**Welding-arm floor track, 10 m**

**Who and why**
- Integrators of fenced welding cells need a powered floor track that carries a welding arm along long seams. Today they move the workpiece instead.
- 60 tracks a year.

**Performance**
- Carriage load: 1,000 kg, arm and welding gear included.
- Speed 600 mm/s, acceleration at least 1 m/s², working travel at least 8 m.
- Carriage repeats within ±0.1 mm from either direction.
- Three-phase 380 V supply; track drive rated 3 kW.

**Fits**
- Arm: 1,735 mm reach, 8 kg payload, tipping moment up to 2.2 kN m. Its foot takes four M16 on a 280 mm circle and two 10 mm dowels 270 mm apart. Later arms may have another foot.
- Arm's mounting face at most 330 mm above the floor.
- Floor lane 11.5 x 1.5 m, clear height 4.5 m, concrete uneven by ±10 mm.
- Welding wire comes from overhead; gas arrives 2.2 m up at the left end.
- Track without arm: at most 1,600 kg.

**Use**
- Two shifts, 10 to 35 °C, no greasing by hand.
- Spatter and grinding dust kept off guides, drive parts and cables.
- Fitters will step on the covers: 1,000 N anywhere.
- A loaded carriage driven into its end stop at full speed and full thrust must be held.

**Cost and maker**
- Build cost at most €20,000, without arm and welding gear.
- The maker is a steel fabricator with a machine shop. It can stress-relieve frames up to about 3 m long and mill about 1.5 m in one setting.

**Design reasoning**

**What the carriage does to the track**

The carriage itself will weigh about 170 kg, so 1,170 kg moves. The worst case for the guides is the full 9.8 kN at the arm's axis plus the arm's 2.2 kN m. With the rails 740 mm apart and the arm 60 mm in front of the middle, the front rail takes 9.8 x 430/740 + 2.2/0.74 = 8.7 kN, plus about 0.6 kN of the carriage's own weight.

**A low bed in four lengths**

The furnace rules out a 10 m frame. I take a 1 m head and three 3 m modules, joined by doweled flanges. Each module is milled in two settings, so its rail seats are each made in two bars.

The side beams are 140 x 80 x 4 tube in S235. Doubling the wall would add about 220 kg and use up the mass limit. Feet stand at most 450 mm apart. If all 9.3 kN sits midway between two feet, the beam sags 9,300 x 450³/(48 x 210,000 x 4.3 million) = 0.020 mm. At 900 mm it would be eight times that.

The head is anchored as the datum. The other feet stand on M20 studs, and their floor pads have slots that allow 3.75 mm of growth each way. The last pad, about 9.4 m from the datum, needs 9,400 x 0.000012 x 25 = 2.8 mm.

**Rails that ignore the frame joints**

Two size 35 rails carry six flanged blocks. Weight and tipping put about 6.1 kN on the worst block, against a 49 kN rating; the gear's 13 kN peak adds about 13 x 354/460 = 10 kN from its offset, 5 kN sideways and 4.6 kN up or down. If the moving load's centre lies 0.7 m above the rack, pitching adds 13 x 700/(2 x 460) = 10 kN, which makes 36 kN in all. Rail butts lie 400 mm from the seat joints, and those of the two rails are 800 mm apart, so the 600 mm carriage never crosses two at once. The rear rail lies against a milled shoulder, and the front one is set parallel to it.

**Driving 9 m**

A 63 mm ball screw of this length, held at both ends, whips at about 170 rpm. With a 40 mm lead that is only 110 mm/s. Rack and pinion has no such limit. Two motors working against each other would remove the backlash, but the cost aim speaks for one motor and a mesh that is set once.

The pinion has 24 teeth of 10 mm pitch, so 240 mm a turn. A 1,500 rpm motor through 10:1 gives 600 mm/s. Thrust is 19 N m x 10 x 0.93/38.2 mm = 4.6 kN rated, and 13 kN at the motor's 54 N m peak. The reducer then sees about 500 N m against its 720 N m peak rating.

Acceleration at 1 m/s² takes less than 2 kN. Stopping, reckoned at rated thrust, is the harder case. The moving load carries about 280 J, turning parts included, and at rated thrust it stops in 280/4,600 = 61 mm, inside the 100 mm between limit switch and buffer. The other 39 mm leave 65 ms for the controls to react, which is to be measured. At half the thrust, the 211 J of the carriage alone would take 92 mm and leave almost nothing for reaction time.

An upright motor would stand at least 710 mm above the floor, in the arm's sweep. A right-angle reducer lays it to the rear, with its top at 545 mm. The reducer's plate slides in slots. Two screws push it to 0.04 mm of backlash, and four M10 bolts clamp it.

**Cables under the deck**

An energy chain of 150 mm bend radius, standing upright, would reach 418 mm above the floor, higher than the arm's face may be. Laid on its side it is 120 mm high and fits between the beams. It is anchored near mid-track, which halves its length, and glides on galvanised sheet between low walls.

Ten lines run through it: eight electrical lines, gas and earth. Each electrical line has its own kind of connector, so none can be plugged into another's socket. The gas hose comes down a mast at the left end.

**Covers to step on**

Pale panels lie over the chain on 12 mm plate arms welded to the front beam only, which leaves the rear slot free for the drive. With 1,000 N at an arm's tip, the section at its tapped hole sees 1,000 x 320/1,400 = 229 MPa. That is almost S235's yield, so the arms are S355. The joint flanges' own arms are S235 without that hole, and see 1,000 x 371/2,048 = 181 MPa.

The hoods over the rails rest on 40 x 10 straps, also S355, 8.5 mm above the carriage. A foot on the hood's screw line gives 1,000 x 78.5/583 = 135 MPa at the strap's tapped hole. A 20 mm square tube with a 2 mm wall is stitch-welded on top of each hood's inner edge and carries a foot from strap to strap.

**Carriage, arm and wire**

The carriage is one 25 mm S355 plate. A separate adapter carries the arm's hole pattern, so another arm needs a new disc and not a new carriage. Torch, mount and camera weigh 3.4 kg against the arm's 8 kg. They load the fifth axis with about 17 N m, against 50 N m rated.

Welding wire comes down a light aluminium mast on the arm's elbow. A post under it would block the arm's backward lean.

**End stops**

At each end a limit switch trips 100 mm before two hydraulic buffers of 680 J each. The carriage brings 280 J, and the drive at its peak adds 13,000 N x 0.05 m = 650 J. That makes 930 J against 1,360 J.

**How it is made**

At 60 a year nothing pays for dies or castings. Beams, seats and the hoods' edge tubes are sawn. Flanges, feet and covers are laser-cut, and bent where needed. Each module is welded in a jig, stress-relieved and only then milled, so welding distortion doesn't reach the rails. Guides, racks, reducer, motor, chain, buffers and arm are bought.

**Assembly and service**

The head is set first, then the modules are doweled on and levelled. Rails come next, then racks, then blocks and carriage. The chain is drawn in from the right end. The drive is built on the bench without its motor and lowered in. End plates, hoods and arm close the job. Adapter and carriage plate are reamed together for their dowels. Lids with knobs give access at each frame joint.

**Check against the brief**

- Travel: met, 8.8 m between the limit switches.
- Load, speed, acceleration: met by calculation, with 4.6 kN available.
- Supply and rating: met, 3 kW, with a motor of the 400 V class, which takes 380 V.
- Repeatability: to be tested. The reducer's 4 arcmin is 0.044 mm at the rack; with the mesh that makes ±0.042 mm, before wind-up and rack error along 10 m. Heat adds 9,400 x 0.000012 = 0.11 mm per °C at the far end, so the controller must correct for it, unless the buyer means ±0.1 mm at a steady temperature.
- Arm face: met, 293 mm. Arm's foot: met, and a later arm needs only a new adapter.
- Lane: met, 10.06 m long and 1.29 m from front pads to motor. Height: met, about 4.05 m with the upper arm upright.
- Uneven floor: met at the studded feet, which allow ±15 mm. Missed at the head's four feet, which have only a 4 mm shim each: they need a height adjustment too, or the buyer must be asked to level the floor there, within 5 mm of the lane's mean height.
- Gas and wire: met, with a gas coupling 2.17 m up on the end mast and a wire coupling on top of the arm's mast.
- Temperature: met at the last pad.
- Mass: to be weighed. The design figure is 1,330 kg; the parts as drawn may come to about 1,450 kg. The slot's cover and the panels' stiffer edges or added arms must fit into the 150 kg that this leaves.
- Greasing: a pump oils six blocks and a felt wheel in the rack. Refill interval and wear over two shifts are to be tested.
- Dirt: guides and chain are covered from above; fine dust is to be tested. Missed for the rack, which lies in the drive's open slot. Before release a spatter-proof cover that folds or rolls up at the track's ends must close the slot; it has to bear a boot, and may take some of the 0.8 m of spare travel. The cables pass through an opening in the carriage that this cover can't reach, so each wears a spatter-proof sleeve of silicone-coated glass fibre from the chain's end link upward. Where they stand upright in the opening, the closest two are 4 mm apart, which leaves room for the sleeves' 1 mm walls.
- Foot load: met on the deck's arms. At a hood's inner edge an 8 mm strap would reach 333 MPa, close to its 355 MPa yield; the 10 mm straps see 1,000 x 123.5/583 = 212 MPa. The 1.5 mm hood midway between straps and the 2.5 mm panel midway between arms may dent. To be tested. Missed along the panels' long edges: midway between arms the 15 mm lip sees 1,000 x 360/(4 x 163) = 552 MPa, against 235 MPa, so the panels need stiffer edges or closer arms. Met along the hood's inner edge: 1,000 N midway between straps would bend the bare sheet well past its yield, but the tube on it sees 1,000 x 445/(4 x 692) = 161 MPa, against 235 MPa for S235.
- End stop: met by calculation for the buffers' energy; the end plates and their bolts are to be tested.
- Cost: not costed; bought parts and the maker's hours must be added up against the €20,000 before release.

One more trade-off: the tall wire mast tilts with the elbow, so the arm's controller keeps that tilt, the sum of its second and third axes' angles, within 75°.

The model doesn't yet have the slot's cover, and it shows the cables without their sleeves.

design.py (build123d, millimetres) builds the pieces and their assembly, and ends with product, the parts list, where each made piece names the folder of its shop programs. Its other words: bodies: what moves as one, the first standing still; joins: how the copies of a body hold; joints: a tree, each at 0 in the pose drawn; stops: copies that meet at the end of a range; couples: gears, screws, belts and cables; cables: drawn only; order: each copy with the way it comes from, and how far; show: about six seconds of the product at work; stands: false if it is held, hung or bolted down; mounted: what a wall, door or bench holds; set: formed after fitting; hosted: borne by the machine named in part_of; part_of: the larger machine; carries: the load of its use; yearly: how many are made in a year; spec: the ratings, loads, sizes and flows of such a product; drives: what moves each axis; tools: tool points with their payload; unit: two parts of one bought reducer or screw; tolerances: datums, sizes and fits that matter, by piece. Part 1 of 4:

FILE: design.py
"""Semi-enclosed floor track, 10 m: the seventh axis of a welding arm, driven by rack and pinion."""

import math
from functools import cache

from build123d import *


# Frame: three sections of 4, 3 and 3 m. The first is a module with the datum head bolted on.
HEAD, MODULE, MODULES = 1000, 3000, 3
LENGTH = HEAD + MODULES * MODULE
STARTS = [HEAD + k * MODULE for k in range(MODULES)]
MIDDLES = [x + MODULE / 2 for x in STARTS]
REAR, FRONT = 1, -1
BEAM_W, BEAM_H, BEAM_WALL = 80, 140, 4
BEAM_Y, BEAM_Z = 360, 50
BEAM_IN, BEAM_OUT, BEAM_TOP = BEAM_Y - BEAM_W / 2, BEAM_Y + BEAM_W / 2, BEAM_Z + BEAM_H
CROSS_L, CROSS_W, CROSS_H, CROSS_WALL = 770, 60, 30, 3
SILL_Z = BEAM_Z - CROSS_H
FLANGE_T, END_PLATE_T, EAR, EAR_TOP = 12, 15, 44, 150
FLANGE_BOLTS = [(s * (BEAM_Y + y), z) for s in (1, -1) for y in (-64, 64) for z in (66, 126)]
FLANGE_DOWELS = [(s * (BEAM_Y + 64), 96) for s in (1, -1)]
FLANGE_TOOLING = [(y, SILL_Z + 14) for y in (-230, -80, 80, 230)]

# Feet
FOOT_PITCH, FEET = 450, 7
STATIONS = [(k - (FEET - 1) / 2) * FOOT_PITCH for k in range(FEET)]
MODULE_STATIONS = [MODULE / 2 + x for x in STATIONS]
HEAD_STATIONS = [(HEAD - FOOT_PITCH) / 2, (HEAD + FOOT_PITCH) / 2]
FOOT_T, FOOT_R = 6, 8
GUSSET_TOP = BEAM_TOP - 2 * BEAM_WALL  # the gussets run up to the beam's corner, where its top wall backs them
FOOT_W, FOOT_OUT, FOOT_Z, STUD_OUT = 120, 115, 62, 82
DATUM_W, DATUM_OUT, SHIM_T = 155, 88, 4
DATUM_TOP = 165  # as near to that corner as the brake can fold its gussets
DATUM_ANCHORS = [(58, -32), (58, 32)]
PAD_W, PAD_IN, PAD_OUT, PAD_T = 165, 30, 78, 10
PAD_ANCHORS = [(55, -56), (55, 56)]
STUD_L = 105

# Guides, size 35: rail 34 x 29 with M8 at 80, flanged block with M10 on 82 x 62
RAIL_Y, RAIL_W, RAIL_H, RAIL_PITCH, RAIL_END, RAIL_SINK = 370, 34, 29, 80, 20, 12
RAIL_STAGGER, RAIL_SINK_D = 800, 14  # the butts lie a carriage apart, and each rail bridges the joints of frame and seats
RAIL_JOINTS = {side: [60, *[x - side * RAIL_STAGGER / 2 for x in MIDDLES], LENGTH - 20] for side in (REAR, FRONT)}
RAIL_CAP = (RAIL_SINK_D + 0.04, 3.5)  # sold with a rib of 14.3 that shears to size; drawn as driven in
SEAT_W, SEAT_H, SHOULDER_H = 40, 15, 19
RAIL_Z = BEAM_TOP + SEAT_H
BLOCK_W, BLOCK_H, BLOCK_HOLES, BLOCK_PORT = 100, 48, [(x, y) for x in (-31, 31) for y in (-41, 41)], (47, -48, 35)

# Helical rack and pinion, module 3
GEAR_MODULE, TOOTH_PITCH, PRESSURE_ANGLE, BACKLASH = 3, 10, 20, 0.04  # the backlash is set with the push screws
HELIX = math.acos(math.pi * GEAR_MODULE / TOOTH_PITCH)
FLANK = math.atan(math.tan(math.radians(PRESSURE_ANGLE)) / math.cos(HELIX))
RACK_L, RACK_SIDE, RACK_PITCH, RACK_HOLE_IN, RACK_SINK, RACK_PIN_END = 1000, 29, 125, 9, 9, 35
SHORT_RACK_X, SHORT_RACK_L, RACKS, RACK_GAP = 250, 500, 9, 0.4  # each butt is set with a gauge rack, and then pinned
RACK_XS = [SHORT_RACK_X + SHORT_RACK_L + k * RACK_L for k in range(RACKS)]  # they bridge the joints of frame and seats
RACK_HOLES = [RACK_PITCH * (k + 0.5) for k in range(RACK_L // RACK_PITCH)]
RACK_PINS = [RACK_PIN_END, RACK_L - RACK_PIN_END]
RACK_SCREW_XS = [SHORT_RACK_X + x for x in RACK_HOLES if x < SHORT_RACK_L] + [r + x for r in RACK_XS for x in RACK_HOLES]
RACK_PIN_XS = [r + x for r in RACK_XS for x in RACK_PINS] + [SHORT_RACK_X + RACK_PIN_END, RACK_XS[0] - RACK_PIN_END]
RACK_SEAT_W, LEDGE_W, LEDGE_H = 90, 20, 12
RACK_Y, RACK_Z = BEAM_IN, BEAM_TOP + LEDGE_H
PITCH_Y, MESH_Z = RACK_Y - RACK_SIDE + GEAR_MODULE, RACK_Z + RACK_SIDE / 2
PINION_TEETH, PINION_W, PINION_L, PINION_HUB_D, FELT_TEETH = 24, 31, 72, 62, 18
PINION_R, FELT_R = (n * TOOTH_PITCH / math.tau for n in (PINION_TEETH, FELT_TEETH))

# Hoods, panels and lids
SHEET, PANEL_T, SEAM, LIP_R = 1.5, 2.5, 2, 4
HAND_BREAK, EDGE_BREAK = 0.25, 0.3  # cut edges that a hand or a cable meets are broken at the bench or on the mill
HOOD_PITCH, HOOD_IN, HOOD_OUT, HOOD_TOP, HOOD_FACET, HOOD_HEM, HOOD_R = 1000, 340, 470, 292, 40, 170, 10
HOOD_SCREW_Y, HOOD_SCREW_Z = 385, 210
HOOD_EDGE, HOOD_EDGE_WALL = 20, 2  # a square tube along the hood's inner edge
BRACKET_T, STRAP_T, STRAP_W, STRAP_R, STRAP_INSET, STRAP_SCREWS = 4, 10, 40, 20, 55, (120, 140)
STRAP_XS = [STRAP_INSET - HOOD_PITCH / 2, 0, HOOD_PITCH / 2 - STRAP_INSET]
PANEL_Y, PANEL_Z, PANEL_W, PANEL_LIP, PANEL_SCREW_YS = -105, 214, 420, 15, (-120, 185)
CLAMP_L, CLAMP_W, BEARER_X = 120, 20, 45  # a clamp with two screws at each foot, over a pair of bearers
BEARER_T, BEARER_ROOT, BEARER_TIP, BEARER_TAPER_Y, BEARER_END_Y = 12, 32, 12, -200, 95
BEARER_HOOK, BEARER_LEG, BEARER_TOE, BEARER_THREAD = 20, 36, 12, 9
LID_LAP, MAST_LID_L, KNOB_IN = 10, 175, 30
LID_L = MODULE / 2 + STATIONS[0] - BEARER_X + LID_LAP

# Carriage. Its sizes along x count from the arm's first axis.
CARRIAGE_X, STROKE = 1250, 9000
PLATE_LEFT, PLATE_RIGHT, PLATE_W, PLATE_T = -425, 175, 850, 25
BLOCK_SHOULDER, BLOCK_SEAT_Y = 6, RAIL_Y - BLOCK_W / 2  # as size 35 blocks ask
RECESS, BLOCK_SINK = 3, 13.5  # milled seats for adapter and drive; the heads of the blocks' screws lie under them
PLATE_Z = RAIL_Z + BLOCK_H - BLOCK_SHOULDER
DECK = PLATE_Z + PLATE_T
BLOCK_XS = (-355, -125, 105)
TOOLING_HOLES = [(-390, -290), (140, -290), (155, 100), (-240, 295)]
BLIND_THREAD = 14  # from below
STOP_X = (LENGTH - STROKE - (PLATE_RIGHT - PLATE_LEFT)) / 2
TRAVEL = (STOP_X - PLATE_LEFT - CARRIAGE_X, STOP_X - PLATE_LEFT - CARRIAGE_X + STROKE)
# Two buffers take 1,360 J; the loaded carriage brings 280 J, and the drive's peak thrust 650 J over their stroke.
BUFFER_Y, BUFFER_Z, BUFFER_D, BUFFER_BODY, BUFFER_CAP, LOCK_RING = 400, 255, 45, 140, (32, 22), (57, 10)
STOP_PAD_W, STOP_PAD_H, STOP_PAD_T, STOP_PAD_Y, STOP_PAD_SINK = 74, 2 * (DECK - BUFFER_Z), 10, 381, 12.2
STOP_PAD_SCREWS = [(s * 25, DECK - (PLATE_T - BLOCK_SHOULDER) / 2 - BUFFER_Z) for s in (-1, 1)]

# Drive
DRIVE_X, DRIVE_Y, DRIVE_Z = -20, PITCH_Y - PINION_R, DECK - RECESS
DRIVE_W, DRIVE_FRONT, DRIVE_REAR, DRIVE_T, DRIVE_CORNER, DRIVE_OPENING, MESH_TRAVEL = 228, -74, 72, 22, 8, 100, 6
DRIVE_PLAY = 0.1  # between the sides of its seat, which guide it; its four bolts take the thrust by friction
DRIVE_BOLTS = [(x, y) for x in (-101, 101) for y in (-50, 50)]
REDUCER_PILOT, REDUCER_PILOT_L, REDUCER_PCD = 120, 8, 140  # frame 155
BEVEL_HEAD, INPUT_Z, INPUT_L = 140, 164, 150  # the right-angle head lays the motor to the rear, under the arm's sweep
PILOT_DEPTH = REDUCER_PILOT_L + 0.5
SHAFT_D, SHAFT_L, SHAFT_SHOULDER = 40, 90, 10
KEY_W, KEY_H, KEY_L, KEY_SEAT = 12, 8, 63, 5  # DIN 6885
REDUCER_Z = DRIVE_Z + DRIVE_T
PINION_Z, END_WASHER_T = RACK_Z + RACK_SIDE - PINION_W, 10
KEY_Z = PINION_Z + PINION_L / 2
SPACER_D, SPACER_BORE, SPACER_L = 50, 40.2, REDUCER_Z - SHAFT_SHOULDER - PINION_Z - PINION_L
MOTOR_SIDE, MOTOR_PILOT, MOTOR_PCD, MOTOR_FLANGE, MOTOR_SHAFT, MOTOR_SHAFT_L = 180, 114.3, 200, 18, 35, 79
AT_INPUT, CLAMP_SCREW = Pos(0, 0, INPUT_Z) * Rot(-90, 0, 0), (-7, -26, INPUT_L - 19)
MOTOR_SOCKET_Z = 155
MOTOR_SOCKETS = {"motor": (120, 25, MOTOR_SOCKET_Z), "encoder": (120, -25, MOTOR_SOCKET_Z)}
ADJUSTER_L, ADJUSTER_SIDE, ADJUSTER_GAP, PUSH_X, ADJUSTER_SCREW_X = 228, 20, 8, 102, 60
ADJUSTER_Y = DRIVE_Y + DRIVE_FRONT - ADJUSTER_GAP - ADJUSTER_SIDE / 2
FELT_X, FELT_Y, FELT_AXLE_D, FELT_AXLE_AF, FELT_STUD_L = -170, PITCH_Y - FELT_R, 12, 22, 20
FELT_COLLAR, FELT_JOURNAL = PLATE_Z - RACK_Z - RACK_SIDE - 0.2, RACK_SIDE + 0.4
FELT_PLAY, FELT_BORE_L, FELT_SCREW_L, FELT_INLET, FELT_OUTLET = 0.1, 40, 12, 8, 28
DISTRIBUTOR, DISTRIBUTOR_SCREW_X, OUTLET_PITCH = (-270, 30), 42, 18
CLIPS = [(-345, -170, 0), (-220, -170, 0), (-70, -170, 90), (-70, 80, -90), (-60, 191, -90), (-180, 140, 0)]  # x, y and turn of the clips under the plate
CLIP_SCREW, CLIP_T, CLIP_DROP = 17, 3, 7

# Limit and home switches
LIMIT_Z, HOME_Z, SWITCH_Y, SWITCH_GAP = 162, 177, 264, 2
SWITCH_X, SWITCH_BRACKET_L, SWITCH_SCREWS = -370, 104, [(-35, -35), (35, -35)]
SWITCHES = [(-35, LIMIT_Z), (0, HOME_Z), (35, LIMIT_Z)]
STRIKER_L, STRIKER_W, STRIKER_T, STRIKER_SCREW_X, STRIKER_TRAVEL, STRIKER_FACE_L, STRIKER_EAR_T = 250, 14, 16, 105, 24, 160, 6
HEAD_STRIKERS, MODULE_STRIKER = [(240, LIMIT_Z), (435, HOME_Z)], 770  # the limits trip 100 before the buffers, and stay so through their stroke

# Energy chain 45 x 100 on its side; both runs glide in a trough under the panels
CHAIN_Y, CHAIN_R, CHAIN_W, CHAIN_H, CHAIN_ROOM, CHAIN_PITCH, CHAIN_END = 65, 150, 64, 120, (45, 100), 67, 50
CHAIN_FIXED_Y, CHAIN_BAND, CHAIN_PAD, GLIDE_PAD = CHAIN_Y - 2 * CHAIN_R, (CHAIN_H - CHAIN_ROOM[1]) / 2, 58, 3
CHAIN_SCREWS = [(x, z) for x in (12, 38) for z in (125, 160)]
TROUGH_Z, TROUGH_H, HEAD_TROUGH_X = BEAM_Z + SHEET, 30, 250
CHAIN_Z = TROUGH_Z + GLIDE_PAD
GUIDE_IN, GUIDE_H, GUIDE_FOOT, GUIDE_SCREW_Y, SHORT_GUIDE_L = CHAIN_W / 2 + 4, 30, 30, 53, 1200
HEAD_GUIDE_X, INNER_GUIDE_END = (HEAD_TROUGH_X + HEAD) / 2, STARTS[1] + SHORT_GUIDE_L
TOW_X, TOW_L, TOW_SCREWS, TOW_TRAVEL = 85, 75, [(15, 35), (60, 35)], 6
ANCHOR_X, ANCHOR_T, LOOP_X, LOOP_Y = MIDDLES[1] - FOOT_PITCH, 6, 5600, CHAIN_Y - CHAIN_R
CABLE_Y, CABLE_SLOT = 127, (-15, 198, 56)  # middle, length, width; the largest plug passes
RISER_Z = 165  # where the lines turn upright
CLEAT_YS, CLEAT_T, CLEAT_H, CLEAT_SCREW_YS, CLEAT_GRIP = (-264, -12), 12, 32, (-150, -60), 0.4
TROUGH_SCREW_YS = [*CLEAT_SCREW_YS, CHAIN_Y - GUIDE_SCREW_Y, CHAIN_Y + GUIDE_SCREW_Y]

# The lines: diameter; place in the chain (outward, up); where it rises to the carriage (x, y); y in the trough.
LINES = {
    "camera": (8, (11, 101), (60, CABLE_Y), -98),
    "arm signals": (12, (-11, 101), (46, CABLE_Y), -78),
    "signals": (8, (11, 86), (60, CABLE_Y + 18), -43),
    "encoder": (8, (-11, 86), (46, CABLE_Y + 18), -26),
    "feeder": (10, (11, 71), (30, CABLE_Y), -134),
    "gas": (8, (-11, 71), (12, CABLE_Y), -116),
    "motor": (14, (11, 52), (28, CABLE_Y + 18), -220),
    "welding": (16, (-11, 52), (-28, CABLE_Y), -198),
    "arm power": (22, (9, 26), (-85, CABLE_Y), -245),
    "earth": (14, (-13, 26), (-135, CABLE_Y), -176),
}
# Kinds of connector: the plug's thread, outside and length; the panel socket's thread, back shell and rings of pins.
# Each line has a kind of its own, so that no plug goes into another line's socket.
CONNECTORS = {
    "Arm power": ((40, 50, 70), (45, 80, (1, 9, 16))),
    "Welding": ((20, 30, 45), (32, 60, (1,))),
    "Power": ((20, 26, 45), (25, 55, (1, 8))),
    "Control": ((20, 26, 45), (25, 55, (1, 5, 11))),
    "Feeder": ((20, 26, 45), (25, 55, (1, 6))),
    "Signal": ((12, 18, 45), (20, 40, (1, 7))),
    "Sensor": ((12, 18, 45), (20, 40, (1, 6))),
    "Encoder": ((12, 18, 45), (20, 40, (1, 5))),
}
PLUG, SOCKET = ({kind: sizes[k] for kind, sizes in CONNECTORS.items()} for k in (0, 1))
# In the left end plate: kind, y, z
SOCKETS = {"arm power": ("Arm power", -100, 85), "motor": ("Power", -25, 85), "welding": ("Welding", 40, 85), "feeder": ("Feeder", -60, 150),
           "camera": ("Signal", -5, 150), "arm signals": ("Control", 50, 150), "signals": ("Sensor", 105, 150), "encoder": ("Encoder", 160, 150)}
ARM_SOCKET_XS = {"arm power": -85, "welding": -28, "gas": 12, "feeder": 51, "arm signals": 94, "camera": 133}  # a finger passes between the plugs
EARTH_YS, EARTH_LUG_L, EARTH_LUG_T, EARTH_LUG_D = (-40, 90), 22, 3, 14
CARRIAGE_EARTH = (LINES["earth"][2][0], CABLE_Y - EARTH_LUG_L)

# Masts, and the post on the carriage
MAST_D, MAST_WALL, END_MAST_WALL, MAST_CAP_T = 50, 2, 3, 12
MAST_FLANGE_T, SILL_T, POST_FLANGE_T = 12, 15, 10
END_MAST, END_MAST_TOP, HOSE_EXIT_Z = (120, -170), 2125, 120
MAST_FLANGE, MAST_BOLTS = (65, 105), [(x, y) for x in (-20, 20) for y in (-40, 40)]
POST, POST_SIDE, POST_WALL, POST_TOP = (135, 275), 60, 4, 660
POST_FLANGE, POST_BOLTS, POST_WAY = (80, 116), [(x, y) for x in (-25, 25) for y in (-45, 45)], 32
POST_Z = DECK + POST_FLANGE_T
WIRE_MAST_X, WIRE_MAST_L = -162, 2040
SPIGOT_D, SPIGOT_L, SPIGOT_COLLAR, SPIGOT_THREAD = MAST_D - 2 * MAST_WALL - 0.3, 120, 10, 36
CONDUIT_R, CONDUIT_SLANT, CONDUIT_EXIT, CONDUIT_SLOT = 250, 25, 750, (60, 14)
MAST_PAD, MAST_PAD_SCREWS = Vector(0, 22, 200), [(x, y) for x in (-22, 22) for y in (-18, 18)]  # on the arm's elbow
MAST_BRACKET_W, MAST_BRACKET_T = 64, 15
GROMMET_D, LEAD_D, LEAD_PITCH, SEAL_T = 22, 4, 6, 1
BOX, BOX_Z, BOX_SCREW_Z, BOX_LID_SCREWS = (80, 125, 50), 520, 45, [(x, z) for x in (-33, 33) for z in (-55, 55)]
GLAND_X, GLAND_OUT, BOX_INLET = 15, 28, -20
PUMP_Z, PUMP_SCREWS, OIL_HOLE_Z, OIL_HOLE_D = 420, (-24, 212), 350, 16

# Welding arm, bought as a sealed unit
ARM_Y, ADAPTER_D, ADAPTER_T, ADAPTER_PCD, ARM_PCD, ARM_DOWEL_X = -60, 320, 24, 210, 280, 135
ARM_Z = DECK - RECESS + ADAPTER_T
LOCATOR_D, LOCATOR_DEPTH, LOCATOR_TRAVEL = 10.05, 16, 2  # in the arm's foot a hole locates it and a slot clocks it
ARM_FOOT_T, BASE_H, SHOULDER_Z, SHOULDER_OUT, UPPER_ARM, ELBOW_UP, FOREARM, WRIST = 25, 150, 520, 75, 900, 130, 750, 100
ARM_SIDE, UPPER_ARM_W, ELBOW_NOSE, TOOL_FLANGE_T = 85, 100, 325, 14
LEAN, WRIST_DOWN = 15, 50
FEEDER, FEEDER_AT, FEEDER_SCREWS = (178, 200, 135), (-5, -197, 200), [(x, y) for x in (-30, 40) for y in (-112, 112)]
WIRE_IN, WIRE_OUT = (Vector(5, s * (FEEDER[1] / 2 + 22), 50) for s in (1, -1))  # in line with the feed rolls
TOOL_FLANGE_D, TOOL_PILOT, MOUNT_PCD = 80, 40, 63  # ISO 9409-1-63-4-M6, with its 6 mm pin
MOUNT_D, MOUNT_L, TORCH_L, TORCH_D, TORCH_SPIGOT, NECK_L, NECK_ANGLE = 50, 110, 960, 36, 24, 110, 22
CAMERA_Z, CAMERA_SCREW_Y = 65, 9  # so far out it clears the fork at both ends of the fifth axis

# Standard parts
CLEAR = {4: 4.5, 5: 5.5, 6: 6.6, 8: 9, 10: 11, 12: 13.5, 16: 17.5, 20: 22}
CAP_HEAD = {4: (7, 3), 5: (8.5, 4), 6: (10, 5), 8: (13, 6), 10: (16, 8), 12: (18, 10), 16: (24, 14)}  # across, key
BUTTON_HEAD = {5: (9.5, 2.75, 3), 6: (10.5, 3.3, 4)}  # across, high, key
HEXAGON = {6: (10, 4, 5.2), 8: (13, 5.3, 6.8), 10: (16, 6.4, 8.4), 12: (18, 7.5, 10.8), 16: (24, 10, 14.8), 20: (30, 12.5, 18)}  # flats, head, nut
TAP_DRILL, CHIP_ROOM, RELIEF_L, RELIEF_DEPTH = {5: 4.2, 6: 5, 8: 6.8, 12: 10.2, 16: 14}, 4, 3.5, 1.2
RIVET_NUT_D, RIVET_NUT_HEAD, RIVET_NUT_BULGE, RIVET_NUT_THREAD = 7, 9, 1.5, 6  # M5, countersunk
SINK = {10: (17.5, 11), 12: (20, 13)}  # counterbores: across, deep

X, Y, Z = Vector(1, 0, 0), Vector(0, 1, 0), Vector(0, 0, 1)
ON_BASE = (Align.CENTER, Align.CENTER, Align.MIN)


def hood_line(depth):
    """The two corners of the hood's facet, so far under its outer face."""
    slip = depth * math.tan(math.pi / 8)
    return [(HOOD_OUT - HOOD_FACET - slip, HOOD_TOP - depth), (HOOD_OUT - depth, HOOD_TOP - HOOD_FACET - slip)]


def channel(width, height, t):
    return [(-(width - t) / 2, height), (-(width - t) / 2, t / 2), ((width - t) / 2, t / 2), ((width - t) / 2, height)]


# Middle lines (y, z) of the folded pieces
HALF, STRAP_DEPTH = BRACKET_T / 2, SHEET + STRAP_T / 2
HOOD_FOLD = [(HOOD_IN, HOOD_TOP - SHEET / 2), *hood_line(SHEET / 2), (HOOD_OUT - SHEET / 2, HOOD_HEM)]
STRAP_FOLD = [(HOOD_IN + 2, HOOD_TOP - STRAP_DEPTH), *hood_line(STRAP_DEPTH), (HOOD_OUT - STRAP_DEPTH, HOOD_HEM + 10),
              (BEAM_OUT + STRAP_T / 2, HOOD_HEM + 10), (BEAM_OUT + STRAP_T / 2, STRAP_SCREWS[0] - 11)]
PANEL_FOLD = [*channel(PANEL_W, PANEL_LIP, PANEL_T)[:3], ((PANEL_W - PANEL_T) / 2, PANEL_T - PANEL_LIP)]
TROUGH_FOLD = [*[(CHAIN_FIXED_Y - GUIDE_IN - SHEET / 2, z) for z in (TROUGH_H, SHEET / 2)], (CHAIN_Y + GUIDE_IN + GUIDE_FOOT, SHEET / 2)]
GUIDE_FOLD = [(GUIDE_IN + SHEET / 2, GUIDE_H), (GUIDE_IN + SHEET / 2, SHEET / 2), (GUIDE_IN + GUIDE_FOOT, SHEET / 2)]
FOOT_FOLD = channel(FOOT_W, GUSSET_TOP - FOOT_Z, FOOT_T)
DATUM_FOLD = channel(DATUM_W, DATUM_TOP - SHIM_T, FOOT_T)
TOW_FOLD = [(50, -HALF), (HALF, -HALF), (HALF, 112 - PLATE_Z)]
SWITCH_FOLD = [(-50, -HALF), (HALF, -HALF), (HALF, LIMIT_Z - 14 - PLATE_Z)]
ANCHOR_FOLD = [*[(CHAIN_FIXED_Y + CHAIN_PAD + ANCHOR_T / 2, z) for z in (CHAIN_H, ANCHOR_T / 2)], (CLEAT_SCREW_YS[1] + 12, ANCHOR_T / 2)]
# The arm (y, z) with which bearers and flanges carry the deck over the chain
DECK_ARM = [(BEARER_TAPER_Y, PANEL_Z - BEARER_ROOT), (BEARER_END_Y, PANEL_Z - BEARER_TIP), (BEARER_END_Y, PANEL_Z), (2 - BEAM_IN, PANEL_Z)]


def rail_holes(side, start, end):
    """Where the screws of a rail stand between two places along the track, counted from the first."""
    holes = [a + x for a, b in zip(RAIL_JOINTS[side], RAIL_JOINTS[side][1:]) for x in range(RAIL_END, round(b - a), RAIL_PITCH)]
    return [x - start for x in holes if start < x < end]


def plug_of(name):
    """Thread, outside and length of a line's plug; the gas coupling has the size of the smallest."""
    return PLUG[SOCKETS[name][0] if name in SOCKETS else "Signal"]


def bearers(stations):
    return [x + s * BEARER_X for x in stations for s in (-1, 1)]


def circle_of(pcd, count=4, first=45):
    return [(pcd / 2 * math.cos(a), pcd / 2 * math.sin(a)) for a in (math.radians(first + 360 * k / count) for k in range(count))]


# ---------------------------------------------------------------- features and sketches


def block(x, y, z, mode=Mode.ADD):
    """A box between three pairs of coordinates."""
    with Locations((x[0], y[0], z[0])):
        Box(x[1] - x[0], y[1] - y[0], z[1] - z[0], align=Align.MIN, mode=mode)


def boss(points, way, d, length, mode=Mode.ADD):
    """A cylinder from each point along way."""
    with Locations(*[Plane(p, z_dir=way) for p in points]):
        Cylinder(d / 2, length, align=ON_BASE, mode=mode)


def drill(points, way, d, depth):
    boss(points, way, d, depth, Mode.SUBTRACT)


def tap_blind(points, way, d, depth):
    drill(points, way, d, depth)
    drill(points, way, TAP_DRILL[d], depth + CHIP_ROOM)


def rivet_nut_seats(points, way, wall):
    """Tube walls are too thin to tap."""
    with Locations(*[Plane(p, z_dir=-way) for p in points]):
        CounterSinkHole(RIVET_NUT_D / 2, RIVET_NUT_HEAD / 2, wall, counter_sink_angle=90)


def barrel(start, way, d, length, edge):
    """A cylinder with rounded rims."""
    with BuildPart() as drum:
        boss([start], way, d, length)
        fillet(drum.edges().filter_by(GeomType.CIRCLE), edge)
    add(drum.part)


def outline(points, plane=Plane.XY, radius=0):
    with BuildSketch(plane) as sketch:
        with BuildLine():
            Polyline(*points, close=True)
        make_face()
        if radius:
            fillet(sketch.vertices(), radius)
    return sketch.sketch


def turned(points):
    """Revolves a half section (r, z) about z."""
    revolve(outline(points, Plane.XZ), Axis.Z)


def rounded(plane, width, height, radius):
    with BuildSketch(plane) as sketch:
        RectangleRounded(width, height, radius)
    return sketch.sketch


def hollow_section(plane, width, height, wall):
    """Cold-formed tube to EN 10219."""
    with BuildSketch(plane) as sketch:
        RectangleRounded(width, height, 2 * wall)
        RectangleRounded(width - 2 * wall, height - 2 * wall, wall, mode=Mode.SUBTRACT)
    return sketch.sketch


def hexagon(flats, z=0):
    with BuildSketch(Plane.XY.offset(z)) as sketch:
        RegularPolygon(flats / 2, 6, major_radius=False)
    return sketch.sketch


def folded(line, t, radius, x=0):
    """The section of sheet bent along a middle line (y, z), with that inside radius."""
    with BuildSketch(Plane.YZ.offset(x)) as sketch:
        with BuildLine():
            FilletPolyline(*line, radius=radius + t / 2)
        trace(line_width=t)
    return sketch.sketch


def break_rim(sheet):
    """Chamfers the cut rim of a sheet that is folded along x: its two ends and its two narrow sides."""
    ends = sheet.faces().filter_by(Axis.X)
    sides = (sheet.faces() - ends).sort_by(SortBy.AREA)[:2]
    chamfer((ends + sides).edges(), HAND_BREAK)


def both_sides(half):
    return half + [(-u, v) for u, v in reversed(half)]


# ---------------------------------------------------------------- frame


def beam(length, rails, strikers):
    """About its middle, outer face toward +y."""
    with BuildPart() as part:
        extrude(hollow_section(Plane.YZ, BEAM_W, BEAM_H, BEAM_WALL), length / 2 - FLANGE_T, both=True)
        level = BEAM_Z + BEAM_H / 2
        straps = [x + s + (HOOD_PITCH - length) / 2 for x in range(0, length, HOOD_PITCH) for s in STRAP_XS]
        drill([(x, RAIL_Y - BEAM_Y, BEAM_H / 2) for x in rails], -Z, 8, BEAM_WALL)
        rivet_nut_seats([(x, BEAM_W / 2, z - level) for x in straps for z in STRAP_SCREWS], -Y, BEAM_WALL)
        if strikers:
            rivet_nut_seats([(x + s * STRIKER_SCREW_X, -BEAM_W / 2, z - level) for x, z in strikers for s in (-1, 1)], Y, BEAM_WALL)
    return part.part


@cache
def make_side_beam():
    """The two holes in its inner face take a striker."""
    return beam(MODULE, [x - MODULE / 2 for x in rail_holes(REAR, HEAD, HEAD + MODULE)], [(MODULE_STRIKER, LIMIT_Z)])


def make_head_rear_beam():
    return beam(HEAD, [x - HEAD / 2 for x in rail_holes(REAR, 0, HEAD)], [(x - HEAD / 2, z) for x, z in HEAD_STRIKERS])


def make_head_front_beam():
    return beam(HEAD, [HEAD / 2 - x for x in rail_holes(FRONT, 0, HEAD)], [])


def rail_seat(start, length):
    with BuildPart() as part:
        block((0, length), (-SEAT_W / 2, SEAT_W / 2), (0, SEAT_H))
        drill([(x, 0) for x in rail_holes(FRONT, start, start + length)], Z, 8, SEAT_H)
    return part.part


@cache
def make_rail_seat():
    return rail_seat(HEAD, MODULE / 2)  # the gantry's table takes half a module at a time, so each half has its own bar


@cache
def make_right_rail_seat():
    return rail_seat(MIDDLES[0], MODULE / 2)


def make_head_rail_seat():
    return rail_seat(0, HEAD)


def rack_seat(start, length):
    """One shoulder locates the rack's back on one side and the master rail on the other."""
    rail, rear = RAIL_Y - RACK_Y, RACK_SEAT_W - LEDGE_W
    holes = [x - start for x in RACK_SCREW_XS + RACK_PIN_XS if start < x < start + length]
    with BuildPart() as part:
        section = [(-LEDGE_W, 0), (rear, 0), (rear, SEAT_H), (rail - RAIL_W / 2, SEAT_H), (rail - RAIL_W / 2, SHOULDER_H), (0, SHOULDER_H), (0, LEDGE_H), (-LEDGE_W, LEDGE_H)]
        extrude(outline(section, Plane.YZ), length, dir=X)
        drill([(x, rail) for x in rail_holes(REAR, start, start + length)], Z, 8, SEAT_H)
        drill([(x, -RACK_HOLE_IN) for x in holes], Z, 8, LEDGE_H)
    return part.part


@cache
def make_left_rack_seat():
    return rack_seat(HEAD, MODULE / 2)


@cache
def make_right_rack_seat():
    return rack_seat(MIDDLES[0], MODULE / 2)


def make_head_rack_seat():
    return rack_seat(0, HEAD)


@cache
def make_cross_member():
    with BuildPart() as part:
        extrude(hollow_section(Plane.XZ, CROSS_W, CROSS_H, CROSS_WALL), CROSS_L / 2, both=True)
        rivet_nut_seats([(0, y, CROSS_H / 2) for y in TROUGH_SCREW_YS], -Z, CROSS_WALL)
    return part.part


@cache
def make_joint_flange():
    """Ends both beams and holds their gauge; the chain passes between its sill and the arm that carries the lid.
    Its outer face is milled after welding and left bare, so that it sets the module's length and bonds it to the next."""
    outer = [(BEAM_OUT + 20, SILL_Z), (BEAM_OUT + EAR, SILL_Z + 24), (BEAM_OUT + EAR, EAR_TOP), (BEAM_OUT + 8, BEAM_TOP)]
    inner = [(BEAM_IN - 8, BEAM_TOP), (BEAM_IN - 8, EAR_TOP), (BEAM_IN - EAR, EAR_TOP), (BEAM_IN - EAR, BEAM_Z - 2), (EAR - BEAM_IN, BEAM_Z - 2),
             (EAR - BEAM_IN, PANEL_Z - BEARER_ROOT), *DECK_ARM, (-BEAM_IN - BEARER_HOOK, BEAM_TOP)]
    with BuildPart() as part:
        extrude(outline(outer + inner + [(-y, z) for y, z in reversed(outer)], Plane.YZ, 5), FLANGE_T, dir=X)
        with BuildSketch(Plane.YZ):
            with Locations(*[(y, BEAM_Z + BEAM_H / 2) for y in (-BEAM_Y, BEAM_Y)]):
                SlotOverall(BEAM_H - 35, BEAM_W - 30, rotation=90)
        extrude(amount=FLANGE_T, mode=Mode.SUBTRACT)
        drill([(0, y, z) for y, z in FLANGE_BOLTS], X, CLEAR[16], FLANGE_T)
        drill([(0, y, z) for y, z in FLANGE_DOWELS], X, 12, FLANGE_T)
        drill([(0, y, z) for y, z in FLANGE_TOOLING], X, CLEAR[6], FLANGE_T)
    return part.part


def make_end_plate():
    half = [(BEAM_OUT + 20, SILL_Z), (HOOD_OUT, SILL_Z + 50), *reversed(hood_line(0)), (HOOD_IN - 10, HOOD_TOP), (HOOD_IN - 90, PANEL_Z + PANEL_T)]
    with BuildPart() as part:
        extrude(outline(both_sides(half), Plane.YZ, 5), END_PLATE_T, dir=X)
        drill([(0, y, z) for y, z in FLANGE_BOLTS], X, CLEAR[16], END_PLATE_T)
        drill([(0, y, BUFFER_Z) for y in (-BUFFER_Y, BUFFER_Y)], X, BUFFER_D + 0.5, END_PLATE_T)
    return part.part


def make_socket_end_plate():
    blank = make_end_plate()
    with BuildPart() as part:
        add(blank)
        for kind, y, z in SOCKETS.values():
            drill([(0, y, z)], X, SOCKET[kind][0] + 0.5, END_PLATE_T)
    return part.part


def gusseted(line, reach, holes, d):
    """A channel that stands out from the beam along x, its sides cut to gussets."""
    top = line[0][1]
    with BuildPart() as part:
        extrude(folded(line, FOOT_T, FOOT_R), reach, dir=X)
        extrude(outline([(20, top), (reach, 36), (reach, top)], Plane.XZ), DATUM_W, both=True, mode=Mode.SUBTRACT)
        drill(holes, Z, d, FOOT_T)
    return part.part


@cache
def make_foot_bracket():
    return gusseted(FOOT_FOLD, FOOT_OUT, [(STUD_OUT, 0)], CLEAR[20])


@cache
def make_datum_foot():
    return gusseted(DATUM_FOLD, DATUM_OUT, DATUM_ANCHORS, CLEAR[12])


@cache
def make_datum_shim():
    with BuildPart() as part:
        extrude(rounded(Plane((DATUM_OUT / 2, 0)), DATUM_OUT, DATUM_W - 25, 5), SHIM_T)
        drill(DATUM_ANCHORS, Z, CLEAR[12], SHIM_T)
    return part.part


@cache
def make_floor_pad():
    """About its stud. The slots let the track grow with heat."""
    half = [(-PAD_IN, PAD_W / 2 - 35), (20, PAD_W / 2), (PAD_OUT, PAD_W / 2)]
    with BuildPart() as part:
        extrude(outline(half + [(x, -y) for x, y in reversed(half)], radius=20), PAD_T, dir=Z)
        with BuildSketch():
            with Locations(*PAD_ANCHORS):
                SlotCenterToCenter(6, CLEAR[12], rotation=90)
        extrude(amount=PAD_T, mode=Mode.SUBTRACT)
        Hole(20 / 2)
    return part.part


@cache
def make_stop_pad():
    """Takes the buffer's whole face and keeps it off the guide block."""
    with BuildPart() as part:
        extrude(rounded(Plane.XY, STOP_PAD_W, STOP_PAD_H, 6), STOP_PAD_T)
        with Locations(*[(x, y, STOP_PAD_T) for x, y in STOP_PAD_SCREWS]):
            CounterSinkHole(CLEAR[5] / 2, STOP_PAD_SINK / 2, counter_sink_angle=90)
    return part.part


@cache
def make_striker():
    """The switch sees one unbroken face; the screws sit in low ears, out of its range."""
    with BuildPart() as part:
        Box(STRIKER_L, STRIKER_W, STRIKER_EAR_T, align=ON_BASE)
        Box(STRIKER_FACE_L, STRIKER_W, STRIKER_T, align=ON_BASE)
        with BuildSketch():
            with GridLocations(2 * STRIKER_SCREW_X, 0, 2, 1):
                SlotCenterToCenter(STRIKER_TRAVEL, CLEAR[5])
        extrude(amount=STRIKER_EAR_T, mode=Mode.SUBTRACT)
    return part.part


# ---------------------------------------------------------------- covers and chain way


@cache
def make_rail_hood():
    with BuildPart() as part:
        extrude(folded(HOOD_FOLD, SHEET, HOOD_R), (HOOD_PITCH - SEAM) / 2, both=True)
        break_rim(part)
        drill([(x, HOOD_SCREW_Y, HOOD_TOP) for x in STRAP_XS if x], -Z, 6, SHEET)
        drill([(x, HOOD_OUT, HOOD_SCREW_Z) for x in STRAP_XS], -Y, 6, SHEET)
    return part.part


@cache
def make_hood_edge():
    """Carries a boot on the hood's inner edge from strap to strap."""
    with BuildPart() as part:
        extrude(hollow_section(Plane.YZ, HOOD_EDGE, HOOD_EDGE, HOOD_EDGE_WALL), (HOOD_PITCH - SEAM) / 2, both=True)
        chamfer(part.faces().filter_by(Axis.X).edges(), HAND_BREAK)
    return part.part


@cache
def make_hood_strap():
    with BuildPart() as part:
        extrude(folded(STRAP_FOLD, STRAP_T, STRAP_R), STRAP_W / 2, both=True)
        drill([(0, HOOD_SCREW_Y, HOOD_TOP - SHEET)], -Z, 5, STRAP_T)
        drill([(0, HOOD_OUT - SHEET, HOOD_SCREW_Z)], -Y, 5, STRAP_T)
        drill([(0, BEAM_OUT, z) for z in STRAP_SCREWS], Y, 6, STRAP_T)  # with play, to line the hoods up
    return part.part


@cache
def make_panel_bearer():
    """Hooks over the front beam and is welded down its whole inner face; the chain's loop and the rear slot stay free."""
    leg = [(-BEAM_IN - BEARER_HOOK, BEAM_TOP + BEARER_TIP), (-BEAM_IN - BEARER_HOOK, BEAM_TOP), (-BEAM_IN, BEAM_TOP), (-BEAM_IN, BEAM_Z + BEAM_WALL),
           (BEARER_TOE - BEAM_IN, BEAM_Z + BEAM_WALL), (BEARER_LEG - BEAM_IN, PANEL_Z - BEARER_ROOT)]
    front, rear = [(0, PANEL_Y + y, PANEL_Z) for y in PANEL_SCREW_YS]
    with BuildPart() as part:
        extrude(outline(leg + DECK_ARM, Plane.YZ, 5), BEARER_T / 2, both=True)
        tap_blind([front], -Z, 5, BEARER_THREAD)
        drill([rear], -Z, 5, BEARER_ROOT)
    return part.part


def panel(start, end, stations, rows):
    with BuildPart() as part:
        extrude(folded(PANEL_FOLD, PANEL_T, LIP_R, start + SEAM / 2), end - start - SEAM, dir=X)
        break_rim(part)
        drill([(x, y) for x in bearers(stations) if start < x < end for y in rows], Z, 8, PANEL_T)  # with play for the welded bearers
    return part.part


@cache
def make_centre_panel():
    return panel(LID_L, MODULE - LID_L, MODULE_STATIONS, PANEL_SCREW_YS[:1])


def make_head_panel():
    return panel(MAST_LID_L, HEAD, HEAD_STATIONS, PANEL_SCREW_YS)


@cache
def make_panel_clamp():
    with BuildPart() as part:
        extrude(rounded(Plane.XY, CLAMP_L, CLAMP_W, 3), PANEL_T)
        drill([(x, 0) for x in bearers([0])], Z, 6.5, PANEL_T)
    return part.part


def lid(length, mast=False):
    """Lies on the flange's arm at its knob, and on a bearer at its screws."""
    with BuildPart() as part:
        extrude(rounded(Plane((length / 2, 0)), length - SEAM, PANEL_W, 3), PANEL_T)
        if mast:  # an open slot, so that it comes off with the mast standing
            with BuildSketch(Plane((length, END_MAST[1] - PANEL_Y))):
                SlotCenterToCenter(2 * (length - END_MAST[0]), MAST_D + 4)
            extrude(amount=PANEL_T, mode=Mode.SUBTRACT)
        chamfer(part.faces().filter_by(Axis.Z).edges(), HAND_BREAK)
        drill([(length - LID_LAP, y) for y in PANEL_SCREW_YS], Z, 6.5, PANEL_T)
        drill([(KNOB_IN, 0)], Z, CLEAR[6], PANEL_T)
    return part.part


@cache
def make_joint_lid():
    return lid(LID_L)


def make_mast_lid():
    return lid(MAST_LID_L, mast=True)


def trough(start, end, stations):
    """Bare galvanised sheet: the chain glides on it, and its screws bond it to the frame."""
    with BuildPart() as part:
        extrude(folded(TROUGH_FOLD, SHEET, SHEET, start + SEAM / 2), end - start - SEAM, dir=X)
        break_rim(part)
        drill([(x, y) for x in stations for y in TROUGH_SCREW_YS], Z, 6.5, SHEET)
    return part.part


@cache
def make_chain_trough():
    return trough(0, MODULE, MODULE_STATIONS)


def make_head_trough():
    return trough(HEAD_TROUGH_X, HEAD, HEAD_STATIONS)


def chain_guide(length, screws):
    """About its middle and the line of the moving run: the outer wall or, turned round, the inner one."""
    with BuildPart() as part:
        extrude(folded(GUIDE_FOLD, SHEET, SHEET), (length - SEAM) / 2, both=True)
        drill([(x, GUIDE_SCREW_Y) for x in screws], Z, 6.5, SHEET)
    return part.part


@cache
def make_chain_guide():
    return chain_guide(MODULE, STATIONS)


@cache
def make_head_guide():
    return chain_guide(HEAD - HEAD_TROUGH_X, [s * (x - HEAD_GUIDE_X) for x in HEAD_STATIONS for s in (-1, 1)])


def make_short_guide():
    """Carries the inner wall on to where the loop begins to roll."""
    return chain_guide(SHORT_GUIDE_L, [-FOOT_PITCH, 0, FOOT_PITCH])


@cache
def make_cable_cleat():
    """Clamps the fixed lines down in their lanes, behind the chain's inner guide."""
    with BuildPart() as part:
        with BuildSketch(Plane.YZ.offset(-CLEAT_T / 2)):
            with Locations((CLEAT_YS[0], 0)):
                Rectangle(CLEAT_YS[1] - CLEAT_YS[0], CLEAT_H, align=Align.MIN)
            for d, _, _, lane in LINES.values():
                with Locations((lane, -CLEAT_GRIP)):
                    SlotCenterToCenter(d, d, rotation=90, mode=Mode.SUBTRACT)
        extrude(amount=CLEAT_T)
        drill([(0, y) for y in CLEAT_SCREW_YS], Z, CLEAR[5], CLEAT_H)
    return part.part


def make_chain_anchor():
    """Stands on the trough's floor over a cross member."""
    with BuildPart() as part:
        extrude(folded(ANCHOR_FOLD, ANCHOR_T, ANCHOR_T), CHAIN_END / 2, both=True)
        drill([(0, y) for y in CLEAT_SCREW_YS], Z, CLEAR[5], ANCHOR_T)
        drill([(x - CHAIN_END / 2, CHAIN_FIXED_Y + CHAIN_PAD, z - TROUGH_Z) for x, z in CHAIN_SCREWS], Y, CLEAR[6], ANCHOR_T)
    return part.part


def make_tow_bracket():
    """In its slots the chain's end link is set 3 clear of the trough's floor."""
    with BuildPart() as part:
        extrude(folded(TOW_FOLD, BRACKET_T, BRACKET_T), TOW_L, dir=X)
        drill(TOW_SCREWS, -Z, CLEAR[6], BRACKET_T)
        with BuildSketch(Plane.XZ), Locations(*[(x, z - PLATE_Z) for x, z in CHAIN_SCREWS]):
            SlotCenterToCenter(TOW_TRAVEL, CLEAR[6], rotation=90)
        extrude(amount=-BRACKET_T, mode=Mode.SUBTRACT)
    return part.part


def make_switch_bracket():
    with BuildPart() as part:
        extrude(folded(SWITCH_FOLD, BRACKET_T, BRACKET_T), SWITCH_BRACKET_L / 2, both=True)
        drill(SWITCH_SCREWS, -Z, CLEAR[6], BRACKET_T)
        drill([(x, 0, z - PLATE_Z) for x, z in SWITCHES], Y, 12.5, BRACKET_T)
    return part.part


# ---------------------------------------------------------------- carriage and drive

BLOCK_SCREWS = [(x + u, y + v) for y in (RAIL_Y, -RAIL_Y) for x in BLOCK_XS for u, v in BLOCK_HOLES]
ADAPTER_SCREWS = circle_of(ADAPTER_PCD, 8, 22.5)
ARM_DOWELS = [(-ARM_DOWEL_X, 0), (ARM_DOWEL_X, 0)]
ADAPTER_JACKS = circle_of(ADAPTER_PCD, 4, 0)
BRACKET_SCREWS = [(TOW_X + x, CHAIN_Y + CHAIN_PAD + y) for x, y in TOW_SCREWS] + [(SWITCH_X + x, SWITCH_Y + y) for x, y in SWITCH_SCREWS]
DISTRIBUTOR_SCREWS = [(DISTRIBUTOR[0] + s * DISTRIBUTOR_SCREW_X, DISTRIBUTOR[1]) for s in (-1, 1)]
ADJUSTER_SCREWS = [(DRIVE_X + s * ADJUSTER_SCREW_X, ADJUSTER_Y) for s in (-1, 1)]
CLIP_SCREWS = [tuple((Pos(x, y) * Rot(0, 0, angle) * Pos(CLIP_SCREW, 0)).position)[:2] for x, y, angle in CLIPS]
PLATE_ENDS = [(PLATE_LEFT, -X), (PLATE_RIGHT, X)]
END_THREADS = [(s * STOP_PAD_Y + y, BUFFER_Z + z - PLATE_Z) for s in (-1, 1) for y, z in STOP_PAD_SCREWS]
POST_SCREWS = [(POST[0] + x, POST[1] + y) for x, y in POST_BOLTS]


def deck_seats():
    with BuildSketch(Plane.XY.offset(PLATE_T)) as sketch:
        with Locations((0, ARM_Y)):
            Circle(ADAPTER_D / 2 + 1)
        with Locations((DRIVE_X, DRIVE_Y + (DRIVE_FRONT + DRIVE_REAR) / 2)):
            RectangleRounded(DRIVE_W + DRIVE_PLAY, DRIVE_REAR - DRIVE_FRONT + 2 * ADJUSTER_GAP, 9)
    return sketch.sketch


def carriage_blank():
    with BuildPart() as part:
        with BuildSketch():
            with Locations(((PLATE_LEFT + PLATE_RIGHT) / 2, 0)):
                RectangleRounded(PLATE_RIGHT - PLATE_LEFT, PLATE_W, 5)
            with Locations((DRIVE_X, DRIVE_Y)):
                Circle(DRIVE_OPENING / 2, mode=Mode.SUBTRACT)
            with Locations(POST):
                Circle(POST_WAY / 2, mode=Mode.SUBTRACT)
            with Locations((CABLE_SLOT[0], CABLE_Y)):
                RectangleRounded(*CABLE_SLOT[1:], 12, mode=Mode.SUBTRACT)
        extrude(amount=PLATE_T)
    return part.part


def make_carriage_plate():
    blank = carriage_blank()
    with BuildPart() as part:
        add(blank)
        for ys in ((BLOCK_SEAT_Y, PLATE_W / 2), (-PLATE_W / 2, 1 - BLOCK_SEAT_Y)):  # the rear blocks bear on the shoulder, the front ones find their place
            block((PLATE_LEFT, PLATE_RIGHT), ys, (0, BLOCK_SHOULDER), Mode.SUBTRACT)
        extrude(deck_seats(), -RECESS, mode=Mode.SUBTRACT)
        with Locations(*[(x, y, PLATE_T) for x, y in BLOCK_SCREWS]):
            CounterBoreHole(CLEAR[10] / 2, SINK[10][0] / 2, BLOCK_SINK)
        drill([(x, ARM_Y + y) for x, y in ADAPTER_SCREWS], Z, 12, PLATE_T)
        drill([(x, ARM_Y + y) for x, y in ARM_DOWELS], Z, 10, PLATE_T)
        drill([(DRIVE_X + x, DRIVE_Y + y) for x, y in DRIVE_BOLTS], Z, 10, PLATE_T)
        drill(ADJUSTER_SCREWS + POST_SCREWS, Z, 8, PLATE_T)
        drill(TOOLING_HOLES, Z, CLEAR[6], PLATE_T)
        tap_blind(BRACKET_SCREWS + DISTRIBUTOR_SCREWS + CLIP_SCREWS, Z, 6, BLIND_THREAD)
        tap_blind([CARRIAGE_EARTH], Z, 8, BLIND_THREAD)  # on a spot left bare
        drill([(FELT_X, FELT_Y)], Z, FELT_AXLE_D, PLATE_T)
        for x, out in PLATE_ENDS:
            tap_blind([(x, y, z) for y, z in END_THREADS], -out, 5, BLIND_THREAD)
    return part.part


def make_arm_adapter():
    with BuildPart() as part:
        Cylinder(ADAPTER_D / 2, ADAPTER_T, align=ON_BASE)
        Hole(140 / 2)
        with Locations(*[(x, y, ADAPTER_T) for x, y in ADAPTER_SCREWS]):
            CounterBoreHole(CLEAR[12] / 2, SINK[12][0] / 2, SINK[12][1])
        drill(circle_of(ARM_PCD), Z, 16, ADAPTER_T)  # the arm's foot: four M16 on PCD 280
        drill(ARM_DOWELS, Z, 10, ADAPTER_T)
        drill(ADAPTER_JACKS, Z, 8, ADAPTER_T)  # to jack it off its dowels
    return part.part


def make_drive_plate():
    """About the pinion's axis. It slides toward the rack in four slots."""
    with BuildPart() as part:
        extrude(rounded(Plane((0, (DRIVE_FRONT + DRIVE_REAR) / 2)), DRIVE_W, DRIVE_REAR - DRIVE_FRONT, DRIVE_CORNER), DRIVE_T)
        Hole(DRIVE_OPENING / 2)
        drill([(0, 0, DRIVE_T)], -Z, REDUCER_PILOT, PILOT_DEPTH)
        chamfer(part.edges().filter_by(GeomType.CIRCLE).group_by(Axis.Z)[-1].sort_by(SortBy.RADIUS)[-1], 0.5)
        with BuildSketch():
            with Locations(*DRIVE_BOLTS):
                SlotCenterToCenter(MESH_TRAVEL, CLEAR[10], rotation=90)
        extrude(amount=DRIVE_T, mode=Mode.SUBTRACT)
        drill(circle_of(REDUCER_PCD), Z, CLEAR[10], DRIVE_T)
        drill(circle_of(REDUCER_PCD), Z, *SINK[10])
    return part.part


def make_mesh_adjuster():
    with BuildPart() as part:
        Box(ADJUSTER_L, ADJUSTER_SIDE, ADJUSTER_SIDE)
        drill([(s * ADJUSTER_SCREW_X, 0, ADJUSTER_SIDE / 2) for s in (-1, 1)], -Z, CLEAR[8], ADJUSTER_SIDE)
        drill([(s * PUSH_X, ADJUSTER_SIDE / 2, 0) for s in (-1, 1)], -Y, 8, ADJUSTER_SIDE)
    return part.part


def ring(outside, bore, length, edge=0.0):
    with BuildPart() as part:
        Cylinder(outside / 2, length, align=ON_BASE)
        if edge:
            chamfer(part.edges().filter_by(GeomType.CIRCLE), edge)
        if bore:
            Hole(bore / 2)
    return part.part


def make_pinion_spacer():
    with BuildPart() as part:
        Cylinder(SPACER_D / 2, SPACER_L, align=ON_BASE)
        Hole(SPACER_BORE / 2)
        chamfer(part.edges().filter_by(GeomType.CIRCLE), 0.5)
    return part.part


def make_end_washer():
    return ring(SPACER_D, CLEAR[16], END_WASHER_T, 0.5)

def make_felt_axle():
    """Hangs from z = 0. Oil enters the collar, runs down the bore and leaves inside the felt."""
    r, journal, foot = FELT_AXLE_D / 2, (FELT_AXLE_D - FELT_PLAY) / 2, -FELT_COLLAR - FELT_JOURNAL
    with BuildPart() as part:
        turned([(0, foot), (journal - 0.5, foot), (journal, foot + 0.5), (journal, 0), (r - RELIEF_DEPTH, 0), (r - RELIEF_DEPTH, RELIEF_L), (r, RELIEF_L),
                (r, FELT_STUD_L - 1.2), (r - 1.2, FELT_STUD_L), (0, FELT_STUD_L)])
        extrude(hexagon(FELT_AXLE_AF), -FELT_COLLAR)
        drill([(0, 0, foot)], Z, TAP_DRILL[6], FELT_BORE_L)
        drill([(0, 0, foot)], Z, 6, FELT_SCREW_L)
        drill([(0, 0, -FELT_INLET)], -Y, TAP_DRILL[5], FELT_AXLE_AF / 2)
        drill([(0, -FELT_AXLE_AF / 2, -FELT_INLET)], Y, 5, 6)
        drill([(0, 0, -FELT_OUTLET)], Y, 2, r)
    return part.part


# ---------------------------------------------------------------- masts


def make_mast_sill():
    with BuildPart() as part:
        block((-MAST_FLANGE[0] / 2, MAST_FLANGE[0] / 2), (-BEAM_Y, BEAM_Y), (-SILL_T, 0))
        chamfer(part.faces().filter_by(Axis.Y).edges(), HAND_BREAK)
        drill([(x, END_MAST[1] + y) for x, y in MAST_BOLTS], -Z, 8, SILL_T)
        drill([(0, y) for y in EARTH_YS], -Z, 8, SILL_T)  # earth screws for the carriage and for the site, on spots left bare
        chamfer(part.edges().filter_by(GeomType.CIRCLE).group_by(Axis.Z)[0], EDGE_BREAK)
    return part.part


def foot_flange(size, t, bolts, way):
    with BuildPart() as part:
        extrude(rounded(Plane.XY, *size, 8), t)
        drill(bolts, Z, CLEAR[8], t)
        Hole(way / 2)
    return part.part


def make_mast_flange():
    return foot_flange(MAST_FLANGE, MAST_FLANGE_T, MAST_BOLTS, 20)


def make_end_mast():
    with BuildPart() as part:
        Cylinder(MAST_D / 2, END_MAST_TOP - BEAM_Z - MAST_FLANGE_T, align=ON_BASE)
        Hole(MAST_D / 2 - END_MAST_WALL)
        drill([(0, 0, HOSE_EXIT_Z - BEAM_Z - MAST_FLANGE_T)], X, GROMMET_D, MAST_D)  # the gas hose leaves here
    return part.part


def make_mast_cap():
    return ring(MAST_D, 16, MAST_CAP_T)  # M16 x 1.5


def make_post_flange():
    return foot_flange(POST_FLANGE, POST_FLANGE_T, POST_BOLTS, POST_WAY)


def make_post():
    """Carries junction box and pump; switch leads and the oil feed run inside it"""
    with BuildPart() as part:
        extrude(hollow_section(Plane.XY, POST_SIDE, POST_SIDE, POST_WALL), POST_TOP - POST_Z)
        chamfer(part.faces().filter_by(Axis.Z).edges(), HAND_BREAK)
        rivet_nut_seats([(0, -POST_SIDE / 2, BOX_Z - POST_Z + s * BOX_SCREW_Z) for s in (-1, 1)], Y, POST_WALL)
        drill([(0, -POST_SIDE / 2, BOX_Z - POST_Z + BOX_INLET)], Y, GROMMET_D, POST_WALL)
        rivet_nut_seats([(0, POST_SIDE / 2, PUMP_Z - POST_Z + z) for z in PUMP_SCREWS], -Y, POST_WALL)
        drill([(0, POST_SIDE / 2, OIL_HOLE_Z - POST_Z)], -Y, OIL_HOLE_D, POST_WALL)
    return part.part


def make_post_cap():
    with BuildPart() as part:
        extrude(rounded(Plane.XY, POST_SIDE - POST_WALL, POST_SIDE - POST_WALL, 6), BRACKET_T)
    return part.part


def make_mast_bracket():
    """About its four screws."""
    with BuildPart() as part:
        extrude(rounded(Plane((WIRE_MAST_X / 2, 0)), MAST_BRACKET_W - WIRE_MAST_X, MAST_BRACKET_W, 12), MAST_BRACKET_T)
        drill(MAST_PAD_SCREWS, Z, CLEAR[8], MAST_BRACKET_T)
        drill([(WIRE_MAST_X, 0)], Z, CLEAR[16], MAST_BRACKET_T)
    return part.part


def make_mast_spigot():
    """Bolted to the bracket and bonded into the wire mast, whose root so keeps its temper."""
    r, top = SPIGOT_D / 2, SPIGOT_COLLAR + SPIGOT_L
    with BuildPart() as part:
        turned([(0, 0), (MAST_D / 2, 0), (MAST_D / 2, SPIGOT_COLLAR), (r, SPIGOT_COLLAR), (r, top - 1), (r - 1, top), (0, top)])
        tap_blind([(0, 0, 0)], Z, 16, SPIGOT_THREAD)
    return part.part


def make_wire_mast():
    """A light tube that holds the overhead wire conduit clear of the arm; the conduit leaves by the slot."""
    with BuildPart() as part:
        Cylinder(MAST_D / 2, WIRE_MAST_L, align=ON_BASE)
        Hole(MAST_D / 2 - MAST_WALL)
        chamfer(part.edges().filter_by(GeomType.CIRCLE), HAND_BREAK)
        with BuildSketch(Plane.YZ), Locations((0, CONDUIT_EXIT)):
            SlotOverall(*CONDUIT_SLOT, rotation=90)
        extrude(amount=MAST_D, mode=Mode.SUBTRACT)
    return part.part


def make_wire_mast_cap():
    return ring(MAST_D - MAST_WALL, 16, MAST_CAP_T)  # M16 x 1.5


def make_mast_eye():
    """Takes the strain relief of the overhead wire conduit."""
    with BuildPart() as part:
        with BuildSketch(Plane.YZ) as sketch:
            Rectangle(24, 64, align=(Align.CENTER, Align.MIN))
            fillet(sketch.vertices().group_by(Axis.Y)[-1], 10)
            with Locations((0, 51)):
                Circle(5, mode=Mode.SUBTRACT)
        extrude(amount=BRACKET_T)
    return part.part


# ---------------------------------------------------------------- bought guides and drive


def rail_section(x, play=0.0):
    r, waist = RAIL_W / 2 + play, RAIL_W / 2 - 5 + play
    half = [(r, 0), (r, 8), (waist, 12), (waist, 17), (r, 21), (r, RAIL_H - 4), (r - 4, RAIL_H + play)]
    return outline(both_sides(half), Plane.YZ.offset(x))


def rail(length):
    with BuildPart() as part:
        extrude(rail_section(0), length, dir=X)
        holes = [(x, 0, RAIL_H) for x in range(RAIL_END, round(length), RAIL_PITCH)]
        drill(holes, -Z, CLEAR[8], RAIL_H)
        drill(holes, -Z, RAIL_SINK_D, RAIL_SINK)
    return part.part


def rail_length(side, k):
    return RAIL_JOINTS[side][k + 1] - RAIL_JOINTS[side][k]


def make_left_rail():
    return rail(rail_length(REAR, 0))


def make_front_left_rail():
    return rail(rail_length(FRONT, 0))


@cache
def make_middle_rail():
    return rail(MODULE)


def make_right_rail():
    return rail(rail_length(REAR, MODULES))


def make_front_right_rail():
    return rail(rail_length(FRONT, MODULES))


@cache
def make_guide_block():
    with BuildPart() as part:
        extrude(outline(both_sides([(35, 7.5), (35, 27), (38, 30), (BLOCK_W / 2, 30), (BLOCK_W / 2, BLOCK_H)]), Plane.YZ), 40, both=True)
        block((-53, 53), (-34.5, 34.5), (8, BLOCK_H - 1))  # ball returns
        block((-56, 56), (-33, 33), (8, BLOCK_H - 3))  # wipers
        boss([BLOCK_PORT], Y, 8, 14)
        extrude(rail_section(0, 0.03), 60, both=True, mode=Mode.SUBTRACT)
        drill([(x, y, BLOCK_H) for x, y in BLOCK_HOLES], -Z, 10, 21)
    return part.part
